**Kick-off: live tailstock centre, Morse taper 3**

Our dealers ask for a live centre for general workshops and repair shops with mid-size lathes. It carries the free end of long work and turns with it. We plan 5,000 a year.

Fits:
- Quill: Morse 3 to ISO 296, 23.825 mm at the gauge line, narrowing 0.0502 mm per mm. The tailstock screw ejects the centre by pushing on its back end, 81 mm behind the gauge line.
- Work: 60° centre holes to DIN 332, with mouths up to 25 mm.

Targets:
- Side load 2,000 N at the point and thrust 4,000 N, both on heavy work that turns slowly.
- Light work up to 4,000 rpm.
- 2,000 hours of running at 800 N side load and 1,000 rpm.
- Runout at most 0.015 mm and end play at most 0.02 mm when delivered.
- Head at most 58 mm across, so the tool slide can pass. At least 25 mm of point clear of the head.
- At most 100 mm from gauge line to tip.
- Mass at most 1.25 kg.

Use:
- Coolant and fine chips reach it all day.
- Operators go round with a pump oil can once a shift and expect to use it here too.
- It is fitted and removed with oily hands.
- A repair shop must be able to replace worn running parts with hand tools and a press, and regrind the point.

We are a lathe-tool maker with sawing, milling, turning, grinding, heat treatment, a forge, presses and surface finishing. Foundries, moulders, sheet-metal shops and stockists of standard parts supply us.

The designer's answer:

**What the work does to the point**

A small centre hole bears close to the tip, so I put the side load 4 mm behind it, where its lever is longest. A 60° cone carries side load only under thrust: without friction, 2,000 N pushes the centre back with 2,000 × tan 30° = 1,155 N. The two loads therefore come together, and thrust needs its own path to the quill.

Full load and top speed do not come together. I size static strength at 2,000 N and life at 800 N.

**Where the bearings sit**

One choice is to put the rear bearing inside the shank. About 76 mm of span would cut the front reaction to roughly 3,000 N. But even a 10 mm journal in a slim needle bearing needs a 14 mm seat, ground some 90 mm down from the nose and true to the front seat. The point's accuracy would hang on a wheel spindle thinner than that bore.

I keep all the bearings in the head, where each seat is ground from the open nose. The overhang is 36.5 mm and the span 31.1 mm. The front bearing takes 2,000 × 67.6 / 31.1 = 4,350 N and the rear one 2,350 N.

The brief leaves 13 mm of length unused. Spent on span, it would lower the front reaction to 3,660 N, but raise the moment at the shank root from 156 to 182 N m. The root is already highly stressed, so I leave the head at 55 mm.

**Choosing the front bearing**

A 6004 ball bearing, 20 x 42 x 12, has a static rating of 5,000 N, a margin of 1.15. A 6204, 47 mm outside, would give more, but it takes the head to about 57 mm and adds some 0.2 kg, which uses up both limits. A needle bearing would carry the side load easily, but it passes no axial force, so nothing could hold the spindle in or take up its play through it. I take the 6004, but its thin margin stays open until the load test. The rear bearing is a 6202, with a margin of 3,750 / 2,350 = 1.6.

**Thrust that bypasses the radial balls**

A deep-groove bearing should see axial load of no more than about half its static rating, here 2,500 N. At 4,000 N the 6004 cannot be the thrust bearing as well, so a 51104 thrust ball bearing, 20 x 35 x 10, sits between the two.

The force runs from the spindle's shoulder through the front inner ring, a 4 mm inner spacer, the thrust bearing and a 5 mm outer spacer to a ground step in the body. The step's contact ring runs from 36.0 to 37.8 mm, or 104 mm², so it sees 38 MPa. The rear outer ring has 0.6 mm free on each side and stays out of this path.

**Taking out the play**

The stack's tolerances add up, so no fixed shoulder can set the end play. A threaded cap, M44 x 1, pushes the front outer ring inward until the stack closes. Ring and cap can both follow by 0.6 mm. The same ring keeps the spindle in when the work is removed. Two drops of removable compound lock the thread.

**Spindle**

The spindle is 100Cr6, turned from bar, hardened to 62 HRC and ground. The cone runs out to 28 mm, which covers 25 mm hole mouths and continues as the seal's track. Bending is largest at the front bearing: 2,000 N × 36.5 mm over a 20 mm journal gives 93 MPa. The ground shoulders need run-out grooves, 0.3 mm deep.

The cone is finish-ground last, in the closed centre, held by its taper and turning in its own bearings. That takes the rings' runout out of the point.

**Body and shank root**

Turning the body from bar would cut about 1.1 kg off round each shank: (52² − 22²) × π/4 × 81 mm of steel. At 5,000 a year that is 5.5 t of chips, so I forge head and shank in one piece from 42CrMo4, then turn, harden, blacken and grind it. The forging needs draft, radii and stock for machining.

The bores step down from the nose, 44, 42, 38 and 35 mm, so the whole spindle group enters from one end. A cone leads the outer spacer into its chamber.

At the root, 2,000 N on a 78 mm lever gives 156 N m. The 24 mm shank with its 10.2 mm bore sees a nominal 118 MPa. The head's back wall is only 4.3 mm thick and flexes there, so the local peak is far higher; I estimate 520 MPa against a yield of about 1,100. An undercut would thin the shank at this very place, so the taper blends into the shoulder with a ground R1.5 fillet. The fillet ends 3.5 mm outside the gauge line and stays clear of the quill.

Two diamond knurls, 9.5 mm wide, give grip. Their tips lie 0.25 mm below the 52 mm bands, so the bands can be ground without touching them.

**Oil in, coolant out**

Bearings sealed for life would leave the oil can no use, and the thrust bearing is open anyway. I use open bearings packed with light grease and a bought press-in ball oiler, 6 x 6, in the middle band. It is pressed down to a floor with a 3 mm hole that opens beside the thrust balls. Four 2.5 mm holes in the outer spacer carry oil on to the rear bearing.

A 28 x 35 x 4 double-lip seal sits in the cap. Its rubbing lip faces the point, so coolant presses it shut and surplus oil can lift it. At 4,000 rpm it rubs at π × 0.028 × 67 = 5.9 m/s. The cap's 0.25 mm gap round the spindle keeps coarse chips off the lip.

**The back end**

The shank is bored through so that a rod can drive the spindle out. An M12 plug closes the bore and takes the ejecting screw on its dome.

Cap, spacers and plug are turned from bar. The spacers are ground parallel, because their faces set how squarely the thrust bearing runs.

**Order of assembly**

1. Press the oiler into the body, then wash the body.
2. Press the front bearing onto the spindle from its tail. Add the inner spacer, thrust bearing and outer spacer, then press on the rear bearing.
3. Push the group into the head until the outer spacer seats.
4. Press the seal into the cap, pass it over the point and screw it in until the play is gone.
5. Screw in the plug and finish-grind the cone.

**Check against the brief**

- Morse 3 fit, back end 81 mm behind the gauge line: met, drawn at 23.825 mm on that line and narrowing 0.0502 mm per mm.
- 60° holes to 25 mm: met, the cone reaches 28 mm.
- Side load 2,000 N: to be tested. The front bearing's margin is only 1.15, and the peak at the shank root is an estimate. That peak must be worked out before release; if it is too high, the head's back wall must be thicker. If the test dents the bearing, a 6204 must take its place.
- Thrust 4,000 N: met, with 38 MPa on the step and a thrust bearing rated above 20 kN.
- 4,000 rpm: to be tested for heat, which comes mostly from the seal.
- 2,000 hours: to be tested, as the margin is small. The front bearing carries 1,739 N, and (9,400 / 1,739)³ million turns last about 2,630 hours. The rear one carries 939 N, and (7,800 / 939)³ million turns last about 9,550. Together that is (2,630^-1.11 + 9,550^-1.11)^(-1/1.11), or about 2,170 hours; the thrust bearing hardly counts. A point standing out 30 mm would load the bearings with 1,816 and 1,016 N, and the same sum gives only about 1,860 hours, so it stands out 27 mm. That leaves only 2 mm of length for regrinding instead of 5.
- Runout 0.015 mm and end play 0.02 mm: to be tested on every centre after the last grind.
- Head 58 mm: met, 52. Point clear by 25 mm: met, 27. Gauge line to tip 100 mm: met, 87.
- Mass 1.25 kg: met, about 1.02.
- Coolant, chips and grip: to be tested.
- Oil can: met by the oiler; the spread of oil to both radial bearings is to be tested.
- Repair: met. A pin wrench, a screwdriver, a rod and a press open it, and the cone can be reground in place.

Still open: at 2,000 N the point may give about 0.3 mm in all, an estimate, so heavy work will not turn truly parallel. The give has to be calculated and the dealers asked how much is allowed; a thicker back wall would reduce it.

Weak spots I accept: full load at top speed would wear out the front bearing within days. The ejecting screw will mark the edges of the plug's slot.

design.py (build123d, millimetres) builds the pieces and their assembly, and ends with product, the parts list, where each made piece names the folder of its shop programs. Its other words: bodies: what moves as one, the first standing still; joins: how the copies of a body hold; joints: a tree, each at 0 in the pose drawn; holds_by: the pair that keeps a setting, or hand, or load; stops: copies that meet at the end of a range; order: each copy with the way it comes from, and how far; show: about six seconds of the product at work; stands: false if it is held, hung or bolted down; mounted: what a wall, door or bench holds; part_of: the larger machine; yearly: how many are made in a year; spec: the ratings, loads, sizes and flows of such a product.

FILE: design.py
"""Live tailstock centre, Morse taper 3, with a 60 degree point on three ball bearings."""
from math import pi, radians, sqrt, tan

from build123d import *


# Bearings, ISO 15 and ISO 104: bore, outside, width. All three lie in the head, as is usual on light-duty centres
FRONT_BORE, FRONT_OD, FRONT_W = 20, 42, 12  # 6004
REAR_BORE, REAR_OD, REAR_W = 15, 35, 11  # 6202
THRUST_BORE, THRUST_OD, THRUST_W = 20, 35, 10  # 51104
THRUST_CLEAR_BORE, THRUST_CORNER, THRUST_BALL, THRUST_BALLS = 21, 0.3, 5.556, 13
THRUST_CIRCLE = (THRUST_BORE + THRUST_OD) / 2
JOURNAL_FIT = 0.01  # mean interference of k5; each inner ring is pressed up to a shoulder
SEAT_FIT = 0.005  # H5: both outer rings slide
FLOAT = 0.6  # room behind the front outer ring and on both sides of the rear one, so that neither takes the thrust
INNER_SPACER_T, OUTER_SPACER_T, SPACER_STEP, SPACER_PLAY = 4, 5, 1, 0.1
BACKING_D = 30  # the spacers back the thrust washers past the balls' circle
OUTER_SPACER_BORE = 20.6  # runs clear of the journal, which centres it on the way in
INNER_ABUTMENT = 26  # bears on the front inner ring only
OILWAY_D, OILWAY_CIRCLE, OILWAYS = 2.5, 33, 4  # through the outer spacer to the rear bearing
EDGE, SMALL_EDGE = 0.5, 0.3
LEAD_L = 1  # lead-in of each journal and bearing seat
UNDERCUT_W, UNDERCUT_DEPTH, UNDERCUT_RAMP, UNDERCUT_R = 1.5, 0.3, 0.6, 0.6  # run-out at ground shoulders

# Cap and seal
CAP_THREAD, CAP_PITCH, CAP_L, CAP_CHAMFER = 44, 1, 7.5, 0.7  # M44 x 1
CAP_BORE = 28.5
WRENCH_HOLE, WRENCH_DEPTH, WRENCH_CIRCLE = 4.2, 2.5, 36.5  # for a face spanner with 4 mm pins
SEAL_OD, SEAL_W, SEAL_POCKET, SEAL_LEAD = 35, 4, 4.2, 0.7

# Body, measured from its nose
HEAD_D, HEAD_L, SHOULDER_R = 52, 55, 4
NOSE_D, NOSE_L = 49, 10
OILER_Z, OILER_ANGLE = 29.5, -40
BAND_W, KNURL_W, KNURL_D, KNURL_FLANK = 8, 9.5, 51, 0.6
KNURL_TEETH, KNURL_ROWS, KNURL_DEPTH, KNURL_LAND = 112, 7, 0.5, 0.06  # diamond knurl, DIN 82 RGE 1.2
KNURL_ROOT = KNURL_D - KNURL_DEPTH
KNURL_STEP = (KNURL_W - 2 * KNURL_FLANK) / (KNURL_ROWS + 1)
KNURL_STARTS = (OILER_Z - BAND_W / 2 - KNURL_W, OILER_Z + BAND_W / 2)
GAUGE_D, TAPER, GAUGE_GAP, SHANK_IN = 23.825, 0.0502, 5, 81  # Morse 3, ISO 296; the length in the quill includes tail and plug
ROOT_R = 1.5  # the taper blends into the shoulder
TAIL_D, TAIL_L = 19, 3
TAIL_THREAD, TAIL_PITCH, TAIL_THREAD_L, TAIL_MOUTH = 12, 1.75, 22, 12.6  # M12
SHANK_BORE = 10.2  # takes the rod that drives the spindle out
RELIEF_D, RELIEF_W = 44.4, 2  # behind the cap's thread
CHAMBER_D, FUNNEL_L = 38, 3  # round the thrust bearing; a cone leads the outer spacer into it
OUTER_SPACER_D = CHAMBER_D - 2 * SPACER_PLAY
RUNOUT_W = 2  # at the bottom of each ground bore

# Plug
PLUG_D, PLUG_RIM, PLUG_DOME, PLUG_ROUND = 18.5, 2, 2, 0.6
COLLAR_D, COLLAR_L = 14, 1  # wider than the thread, so that it seats on the tail
PLUG_L, PLUG_CHAMFER, PLUG_NECK_D, PLUG_NECK_L = 18, 1.2, 9.4, 3
SLOT_W, SLOT_DEPTH = 2, 2  # across the dome, for a 2 x 12 screwdriver
PLUG_H = COLLAR_L + PLUG_RIM + PLUG_DOME

# Places along the body
FRONT_Z = CAP_L
SEAT_Z = FRONT_Z + FLOAT  # the cap can follow the ring this far
RELIEF_Z = SEAT_Z - RELIEF_W
INNER_SPACER_Z = FRONT_Z + FRONT_W
LEDGE_Z = INNER_SPACER_Z + FLOAT
THRUST_Z = INNER_SPACER_Z + INNER_SPACER_T
OUTER_SPACER_Z = THRUST_Z + THRUST_W
STEP_Z = OUTER_SPACER_Z + OUTER_SPACER_T  # this step takes the tailstock's thrust
REAR_Z = STEP_Z + FLOAT
FLOOR_Z = REAR_Z + REAR_W + FLOAT
GAUGE_Z = HEAD_L + GAUGE_GAP
BODY_L = GAUGE_Z + SHANK_IN - PLUG_H
TAPER_END = BODY_L - TAIL_L

# Spindle, measured from its tip
POINT_D, POINT_ANGLE, POINT_OUT = 28, 60, 27  # for centre holes to DIN 332; at 30 out, the bearings together would not last 2,000 hours
TIP_D = 0.6  # a small flat at the tip
CONE_SLOPE = tan(radians(POINT_ANGLE / 2))
CONE_L = (POINT_D - TIP_D) / 2 / CONE_SLOPE
ABUTMENT_L = 0.5
CENTRE_HOLE = 4  # 60 degrees, for grinding
SHOULDER_Z = POINT_OUT + FRONT_Z
JOURNAL_END = POINT_OUT + REAR_Z
SPINDLE_L = JOURNAL_END + REAR_W

# Press-in ball oiler, DIN 3410 F, measured inward from its face
OILER_D, OILER_L, OILER_SUNK, OILER_MOUTH = 6, 6, 0.2, 2.5
OILER_FIT, OILER_BORE, OILER_LIP, OILER_LEAD = 0.03, 4, 0.5, 0.6
OIL_HOLE = 3  # through the floor that the oiler is pressed down to
BALL_D, BALL_LIFT = 3, 0.8  # oil from a pump can lifts it off its seat
BALL_Z = OILER_LIP + sqrt(BALL_D**2 - OILER_MOUTH**2) / 2

UP = (Align.CENTER, Align.CENTER, Align.MIN)


def taper_d(z):
    """Diameter of the Morse taper at z from the nose."""
    return GAUGE_D - TAPER * (z - GAUGE_Z)


def rim(piece, d, z):
    """The circular edge of diameter d at height z."""
    circles = piece.edges().filter_by(GeomType.CIRCLE)
    return [e for e in circles if abs(2 * e.radius - d) < 1e-4 and (e.arc_center - Vector(0, 0, z)).length < 1e-4]


def make_knurl_tooth():
    across = pi * KNURL_ROOT / KNURL_TEETH / 2 - KNURL_LAND
    along = KNURL_STEP - KNURL_LAND
    with BuildPart() as tooth:
        with BuildSketch(Plane.YZ.offset(KNURL_ROOT / 2 - KNURL_LAND / 2)) as foot:
            Polygon((across, 0), (0, along), (-across, 0), (0, -along), align=None)
        loft([foot.sketch, Vertex(KNURL_ROOT / 2 + KNURL_DEPTH, 0, 0)], ruled=True)
    return tooth.part


def make_body():
    front, rear = FRONT_OD + SEAT_FIT, REAR_OD + SEAT_FIT
    bores = [
        (CAP_THREAD, 0, RELIEF_Z), (RELIEF_D, RELIEF_Z, SEAT_Z),
        (front, SEAT_Z, LEDGE_Z), (CHAMBER_D, LEDGE_Z, STEP_Z), (rear, STEP_Z, FLOOR_Z),
        *[(d + 2 * UNDERCUT_DEPTH, z - RUNOUT_W, z) for d, z in ((FRONT_OD, LEDGE_Z), (CHAMBER_D, STEP_Z), (REAR_OD, FLOOR_Z))],
        (SHANK_BORE, FLOOR_Z, BODY_L), (TAIL_THREAD, BODY_L - TAIL_THREAD_L, BODY_L),
    ]
    leads = [(front + 2 * EDGE, front, SEAT_Z, LEAD_L), (rear + 2 * EDGE, rear, STEP_Z, LEAD_L),
             (FRONT_OD, CHAMBER_D, LEDGE_Z, FUNNEL_L)]
    tooth = make_knurl_tooth()
    with BuildPart() as body:
        with BuildSketch(Plane.XZ):
            Polygon((0, 0), (NOSE_D / 2, 0), (HEAD_D / 2, NOSE_L), (HEAD_D / 2, HEAD_L),
                    (taper_d(HEAD_L) / 2, HEAD_L), (taper_d(TAPER_END) / 2, TAPER_END),
                    (TAIL_D / 2, TAPER_END), (TAIL_D / 2, BODY_L), (0, BODY_L), align=None)
            with Locations(*[(HEAD_D / 2, z + KNURL_W / 2) for z in KNURL_STARTS]):  # sunken diamond knurls
                Polygon((0, -KNURL_W / 2), (0, KNURL_W / 2), ((KNURL_ROOT - HEAD_D) / 2, KNURL_W / 2 - KNURL_FLANK),
                        ((KNURL_ROOT - HEAD_D) / 2, KNURL_FLANK - KNURL_W / 2), align=None, mode=Mode.SUBTRACT)
        revolve(axis=Axis.Z)
        fillet(rim(body, HEAD_D, HEAD_L), SHOULDER_R)
        fillet(rim(body, taper_d(HEAD_L), HEAD_L), ROOT_R)
        chamfer(rim(body, NOSE_D, 0) + rim(body, TAIL_D, BODY_L), EDGE)
        for d, start, end in bores:
            with Locations((0, 0, start)):
                Cylinder(d / 2, end - start, align=UP, mode=Mode.SUBTRACT)
        for mouth, d, start, length in leads:
            with Locations((0, 0, start)):
                Cone(mouth / 2, d / 2, length, align=UP, mode=Mode.SUBTRACT)
        chamfer(rim(body, CAP_THREAD, 0) + rim(body, TAIL_THREAD, BODY_L), SMALL_EDGE)
        with Locations(Location((HEAD_D / 2, 0, OILER_Z), (0, 90, 0))):  # the oiler's seat opens onto the thrust balls
            CounterSinkHole(OILER_D / 2, OILER_D / 2 + SMALL_EDGE, OILER_SUNK + OILER_L, 90)
            Hole(OIL_HOLE / 2, HEAD_D / 2)
        with Locations(*[Location((0, 0, z + KNURL_FLANK + row * KNURL_STEP), row % 2 * 180 / KNURL_TEETH)
                         for z in KNURL_STARTS for row in range(1, KNURL_ROWS + 1)]):
            with PolarLocations(0, KNURL_TEETH):
                add(tooth)
    return body.part


def make_spindle():
    front, rear = (FRONT_BORE + JOURNAL_FIT) / 2, (REAR_BORE + JOURNAL_FIT) / 2
    journals = [(front, SHOULDER_Z, JOURNAL_END), (rear, JOURNAL_END, SPINDLE_L)]
    with BuildPart() as spindle:
        with BuildSketch(Plane.XZ):
            Polygon((0, 0), (TIP_D / 2, 0), (POINT_D / 2, CONE_L), (POINT_D / 2, SHOULDER_Z - ABUTMENT_L),
                    (INNER_ABUTMENT / 2, SHOULDER_Z), (0, SHOULDER_Z), align=None)
            for r, start, end in journals:
                Polygon((0, start), (r - UNDERCUT_DEPTH, start), (r - UNDERCUT_DEPTH, start + UNDERCUT_W - UNDERCUT_RAMP),
                        (r, start + UNDERCUT_W), (r, end - LEAD_L), (r - SMALL_EDGE, end), (0, end), align=None)
        revolve(axis=Axis.Z)
        for r, start, _ in journals:
            fillet(rim(spindle, 2 * (r - UNDERCUT_DEPTH), start), UNDERCUT_R)
        with Locations(Location((0, 0, SPINDLE_L), (180, 0, 0))):
            Cone(CENTRE_HOLE / 2, 0, CENTRE_HOLE / 2 / CONE_SLOPE, align=UP, mode=Mode.SUBTRACT)
    return spindle.part


def make_cap():
    with BuildPart() as cap:
        Cylinder(CAP_THREAD / 2, CAP_L, align=UP)
        chamfer(cap.edges().filter_by(GeomType.CIRCLE), CAP_CHAMFER)
        with Locations((0, 0, CAP_L)):
            CounterBoreHole(CAP_BORE / 2, SEAL_OD / 2, SEAL_POCKET)
        with Locations((0, 0, CAP_L - SEAL_LEAD)):
            Cone(SEAL_OD / 2, SEAL_OD / 2 + SMALL_EDGE, SEAL_LEAD, align=UP, mode=Mode.SUBTRACT)
        chamfer(rim(cap, CAP_BORE, 0), SMALL_EDGE)
        with PolarLocations(WRENCH_CIRCLE / 2, 2):
            Cylinder(WRENCH_HOLE / 2, WRENCH_DEPTH, align=UP, mode=Mode.SUBTRACT)
    return cap.part


def make_inner_spacer():
    with BuildPart() as spacer:
        Cylinder(INNER_ABUTMENT / 2, SPACER_STEP, align=UP)
        with Locations((0, 0, SPACER_STEP)):
            Cylinder(BACKING_D / 2, INNER_SPACER_T - SPACER_STEP, align=UP)
        Hole((FRONT_BORE + SPACER_PLAY) / 2)
        chamfer(rim(spacer, FRONT_BORE + SPACER_PLAY, 0) + rim(spacer, BACKING_D, SPACER_STEP), SMALL_EDGE)
    return spacer.part


def make_outer_spacer():
    with BuildPart() as spacer:
        Cylinder(BACKING_D / 2, SPACER_STEP, align=UP)
        with Locations((0, 0, SPACER_STEP)):
            Cylinder(OUTER_SPACER_D / 2, OUTER_SPACER_T - SPACER_STEP, align=UP)
        Hole(OUTER_SPACER_BORE / 2)
        chamfer(rim(spacer, OUTER_SPACER_D, SPACER_STEP), SMALL_EDGE)
        with PolarLocations(OILWAY_CIRCLE / 2, OILWAYS):
            Hole(OILWAY_D / 2)
    return spacer.part


def make_plug():
    with BuildPart() as plug:
        with BuildSketch(Plane.XZ) as section:
            with BuildLine():
                side = Polyline((0, PLUG_H), (0, -PLUG_L), (TAIL_THREAD / 2, -PLUG_L), (TAIL_THREAD / 2, -PLUG_NECK_L),
                                (PLUG_NECK_D / 2, -PLUG_NECK_L), (PLUG_NECK_D / 2, 0), (COLLAR_D / 2, 0),
                                (COLLAR_D / 2, COLLAR_L), (PLUG_D / 2, COLLAR_L), (PLUG_D / 2, COLLAR_L + PLUG_RIM))
                TangentArc(side @ 0, side @ 1, tangent=(1, 0))
            make_face()
            fillet(section.vertices().group_by(Axis.X)[-1], PLUG_ROUND)
        revolve(axis=Axis.Z)
        chamfer(rim(plug, TAIL_THREAD, -PLUG_L), PLUG_CHAMFER)
        with Locations((0, 0, PLUG_H - SLOT_DEPTH)):
            Box(2 * PLUG_D, SLOT_W, PLUG_H, align=UP, mode=Mode.SUBTRACT)
    return plug.part


def make_oiler_shell():
    with BuildPart() as shell:
        Cylinder((OILER_D + OILER_FIT) / 2, OILER_L, align=UP)
        chamfer(rim(shell, OILER_D + OILER_FIT, OILER_L), OILER_LEAD)
        Hole(OILER_MOUTH / 2)
        with Locations((0, 0, OILER_LIP)):
            Cylinder(OILER_BORE / 2, OILER_L - 2 * OILER_LIP, align=UP, mode=Mode.SUBTRACT)
    return shell.part


def make_ring(bore, outside, width):
    with BuildPart() as ring:
        Cylinder(outside / 2, width, align=UP)
        Hole(bore / 2)
    return ring.part


def make_oiler_ball():
    with BuildPart() as ball:
        Sphere(BALL_D / 2)
    return ball.part


def make_bearing_rings(bore, outside, width):
    split = bore + 0.32 * (outside - bore)
    return make_ring(bore, split, width), make_ring(split + 0.04, outside, width)


def make_thrust_washer(bore):
    with BuildPart() as washer:
        Cylinder(THRUST_OD / 2, (THRUST_W - 0.55 * THRUST_BALL) / 2, align=UP)
        Hole(bore / 2)
        fillet(washer.edges().group_by(Axis.Z)[0], THRUST_CORNER)
        with Locations((0, 0, THRUST_W / 2 + 0.02 * THRUST_BALL)):
            Torus(THRUST_CIRCLE / 2, 0.52 * THRUST_BALL, mode=Mode.SUBTRACT)  # raceway
    return washer.part


def make_thrust_balls():
    with BuildPart() as balls:
        Cylinder(THRUST_CIRCLE / 2 + 0.58 * THRUST_BALL, 0.35 * THRUST_BALL)  # cage
        Hole(THRUST_CIRCLE / 2 - 0.58 * THRUST_BALL)
        with PolarLocations(THRUST_CIRCLE / 2, THRUST_BALLS):
            Sphere(THRUST_BALL / 2)
    return balls.part


def make_seal():
    """The rubbing lip faces the point: coolant presses it shut, and warm air or surplus oil lifts it. The second lip keeps the grease in."""
    shaft, case, wall = POINT_D / 2, SEAL_OD / 2, SEAL_W / 4
    with BuildPart() as seal:
        with BuildSketch(Plane.XZ):  # lips and case are drawn as they sit, squeezed
            Polygon((shaft + 0.1 * wall, 0), (case, 0), (case, SEAL_W), (case - wall, SEAL_W), (case - wall, wall),
                    (shaft + 1.5 * wall, wall), (shaft + 0.7 * wall, 3.2 * wall), (shaft, 2.7 * wall),
                    (shaft, 2.4 * wall), (shaft + 0.7 * wall, 0.8 * wall), (shaft + 0.1 * wall, 0.4 * wall), align=None)
        revolve(axis=Axis.Z)
        chamfer(rim(seal, SEAL_OD, SEAL_W), SMALL_EDGE)
    return seal.part


def in_body(z, flipped=False):
    """A place on the axis, z from the body's nose."""
    return Location((0, 0, POINT_OUT + z), (180 * flipped, 0, 0))


def in_oiler(depth):
    """A place on the oiler's axis, depth under its face, with z pointing inward."""
    return in_body(OILER_Z) * Rot(0, 0, OILER_ANGLE) * Location((HEAD_D / 2 - OILER_SUNK - depth, 0, 0), (0, -90, 0))


if __name__ == "__main__":
    front_inner, front_outer = make_bearing_rings(FRONT_BORE, FRONT_OD, FRONT_W)
    rear_inner, rear_outer = make_bearing_rings(REAR_BORE, REAR_OD, REAR_W)
    assembly = Compound(children=[
        in_body(0) * Rot(0, 0, OILER_ANGLE) * make_body(),  # Body-1
        Location((0, 0, 0)) * make_spindle(),  # Spindle-1
        in_body(0) * make_cap(),  # Cap-1
        in_body(CAP_L - SEAL_POCKET + SEAL_W, flipped=True) * make_seal(),  # Seal-1
        in_body(FRONT_Z) * front_inner,  # Front bearing inner ring-1
        in_body(FRONT_Z) * front_outer,  # Front bearing outer ring-1
        in_body(INNER_SPACER_Z) * make_inner_spacer(),  # Inner spacer-1
        in_body(THRUST_Z) * make_thrust_washer(THRUST_BORE),  # Thrust bearing shaft washer-1
        in_body(THRUST_Z + THRUST_W / 2) * make_thrust_balls(),  # Thrust bearing balls-1
        in_body(OUTER_SPACER_Z, flipped=True) * make_thrust_washer(THRUST_CLEAR_BORE),  # Thrust bearing housing washer-1
        in_body(OUTER_SPACER_Z) * make_outer_spacer(),  # Outer spacer-1
        in_body(REAR_Z) * rear_inner,  # Rear bearing inner ring-1
        in_body(REAR_Z) * rear_outer,  # Rear bearing outer ring-1
        in_body(BODY_L) * make_plug(),  # Plug-1
        in_oiler(0) * make_oiler_shell(),  # Oiler shell-1
        in_oiler(BALL_Z) * make_oiler_ball(),  # Oiler ball-1
    ])

WORK_SEAT = [0, 0, 4]  # where the work's centre hole bears on the point
OILER_IN = in_oiler(0).z_axis.direction
THRUST_BEARING = {"bought": "thrust ball bearing 51104, 20 x 35 x 10", "material": "bearing steel 100Cr6", "finish": "ground steel"}
OILER = {"bought": "press-in ball oiler DIN 3410 F, 6 x 6, spring-loaded"}

product = {
    "name": "MT3 live tailstock centre",
    "yearly": 5000,
    "part_of": "lathe",
    "stands": False,
    "mounted": ["Body-1"],
    "pieces": {
        # Knurls, shoulder, tail and unground hollows are black; taper, bands and seats are ground bright
        "Body": {"folder": "body", "material": "alloy steel 42CrMo4", "finish": "ground steel", "inside": "blackened steel", "threads": [
            {"male": False, "d": CAP_THREAD, "pitch": CAP_PITCH, "from": [0, 0, 0], "to": [0, 0, RELIEF_Z]},
            {"male": False, "d": TAIL_THREAD, "pitch": TAIL_PITCH, "from": [0, 0, BODY_L], "to": [0, 0, BODY_L - TAIL_THREAD_L]}]},
        "Spindle": {"folder": "spindle", "material": "bearing steel 100Cr6", "finish": "ground steel"},
        "Cap": {"folder": "cap", "material": "steel C45", "finish": "blackened steel", "threads": [
            {"male": True, "d": CAP_THREAD, "pitch": CAP_PITCH, "from": [0, 0, 0], "to": [0, 0, CAP_L]}]},
        "Inner spacer": {"folder": "inner_spacer", "material": "steel C45", "finish": "ground steel"},
        "Outer spacer": {"folder": "outer_spacer", "material": "steel C45", "finish": "ground steel"},
        "Plug": {"folder": "plug", "material": "free-cutting steel 11SMnPb30", "finish": "blackened steel", "threads": [
            {"male": True, "d": TAIL_THREAD, "pitch": TAIL_PITCH, "from": [0, 0, -PLUG_NECK_L], "to": [0, 0, -PLUG_L]}]},
        "Oiler shell": {**OILER, "material": "brass", "finish": "brass", "grams": 0.8},
        "Oiler ball": {**OILER, "material": "steel", "finish": "chrome", "grams": 0.1},
        "Seal": {"bought": "rotary shaft seal 28 x 35 x 4, springless double lip, nbr", "material": "rubber NBR", "finish": "black rubber", "grams": 3},
        # Both radial bearings are open, so that oil reaches them, and are packed with light grease
        "Front bearing inner ring": {"bought": "BEARING 6004"},
        "Front bearing outer ring": {"bought": "BEARING 6004"},
        "Rear bearing inner ring": {"bought": "BEARING 6202"},
        "Rear bearing outer ring": {"bought": "BEARING 6202"},
        "Thrust bearing shaft washer": {**THRUST_BEARING, "grams": 15},
        "Thrust bearing balls": {**THRUST_BEARING, "grams": 10},
        "Thrust bearing housing washer": {**THRUST_BEARING, "grams": 14},
    },
    "bodies": {
        "housing": ["Body-1"],
        "spindle": ["Spindle-1", "Front bearing inner ring-1", "Inner spacer-1", "Thrust bearing shaft washer-1", "Rear bearing inner ring-1"],
        "cage": ["Thrust bearing balls-1"],
        "oiler ball": ["Oiler ball-1"],
    },
    "joins": [
        ["Front bearing inner ring-1", "Spindle-1", "press"],
        ["Thrust bearing shaft washer-1", "Spindle-1", "press"],
        ["Rear bearing inner ring-1", "Spindle-1", "press"],
        ["Seal-1", "Cap-1", "press"],
        ["Oiler shell-1", "Body-1", "press"],
        ["Cap-1", "Body-1", "glue"],  # screwed in to set the preload; two drops of removable compound lock the thread
    ],
    "joints": [
        {"name": "point", "type": "hinge", "on": "housing", "moves": "spindle", "at": in_body(FRONT_Z + FRONT_W / 2).position, "axis": [0, 0, 1]},
        {"name": "cage", "type": "hinge", "on": "housing", "moves": "cage", "at": in_body(THRUST_Z + THRUST_W / 2).position, "axis": [0, 0, 1]},
        # Oil lifts the ball; the spring inside the oiler shuts it again
        {"name": "oiler", "type": "slide", "on": "housing", "moves": "oiler ball", "at": in_oiler(BALL_Z).position, "axis": OILER_IN,
         "range": [0, BALL_LIFT], "holds_by": "load"},
    ],
    "stops": [{"joint": "oiler", "at": 0, "between": ["Oiler ball-1", "Oiler shell-1"]}],
    "order": [
        {"put": ["Body-1"]},
        {"put": ["Oiler shell-1", "Oiler ball-1"], "from": -OILER_IN, "travel": 2 * OILER_L},  # then the body is washed
        {"group": "spindle set", "steps": [
            {"put": ["Spindle-1"]},
            *[{"put": copies, "from": [0, 0, 1], "travel": FLOOR_Z} for copies in (
                ["Front bearing inner ring-1", "Front bearing outer ring-1"], ["Inner spacer-1"],
                ["Thrust bearing shaft washer-1"], ["Thrust bearing balls-1"], ["Thrust bearing housing washer-1"],
                ["Outer spacer-1"], ["Rear bearing inner ring-1", "Rear bearing outer ring-1"])]]},
        {"put": ["@spindle set"], "from": [0, 0, -1], "travel": HEAD_L},
        {"group": "gland", "steps": [{"put": ["Cap-1"]}, {"put": ["Seal-1"], "from": [0, 0, 1], "travel": CAP_L}]},
        {"put": ["@gland"], "from": [0, 0, -1], "travel": HEAD_L},
        {"put": ["Plug-1"], "from": [0, 0, 1], "travel": TAIL_THREAD_L},
        # Last, the closed centre is held by its taper, and the cone is finish-ground while it turns in its own bearings
    ],
    "show": [
        {"move": {"oiler": BALL_LIFT}, "seconds": 0.7},
        {"move": {"oiler": 0}, "seconds": 0.5},
        {"move": {"point": 1440, "cage": 720}, "seconds": 5, "steady": True},
    ],
    "spec": {
        "size": [HEAD_D, HEAD_D, POINT_OUT + BODY_L + PLUG_H],
        "grams": 1000,
        "rpm": 4000,  # top speed, for light work; the full radial load is for heavy work, which turns slowly
        "runout_mm": 0.015,  # of the point to the Morse taper
        "mates": [["Body-1", "MT3 shank"]],
        "flows": [{"of": "mineral oil", "bar": 3, "in": (in_oiler(OILER_LIP / 5) * Pos(0, 0.4 * OILER_MOUTH)).position,
                   "out": in_oiler(OILER_L + EDGE).position, "open": {"oiler": BALL_LIFT}, "shut": {"oiler": 0}}],
        "loads": [{"on": "Spindle-1", "newtons": 2000, "way": [1, 0, 0], "at": WORK_SEAT},
                  {"on": "Spindle-1", "newtons": 4000, "way": [0, 0, 1], "at": WORK_SEAT}],
    },
}
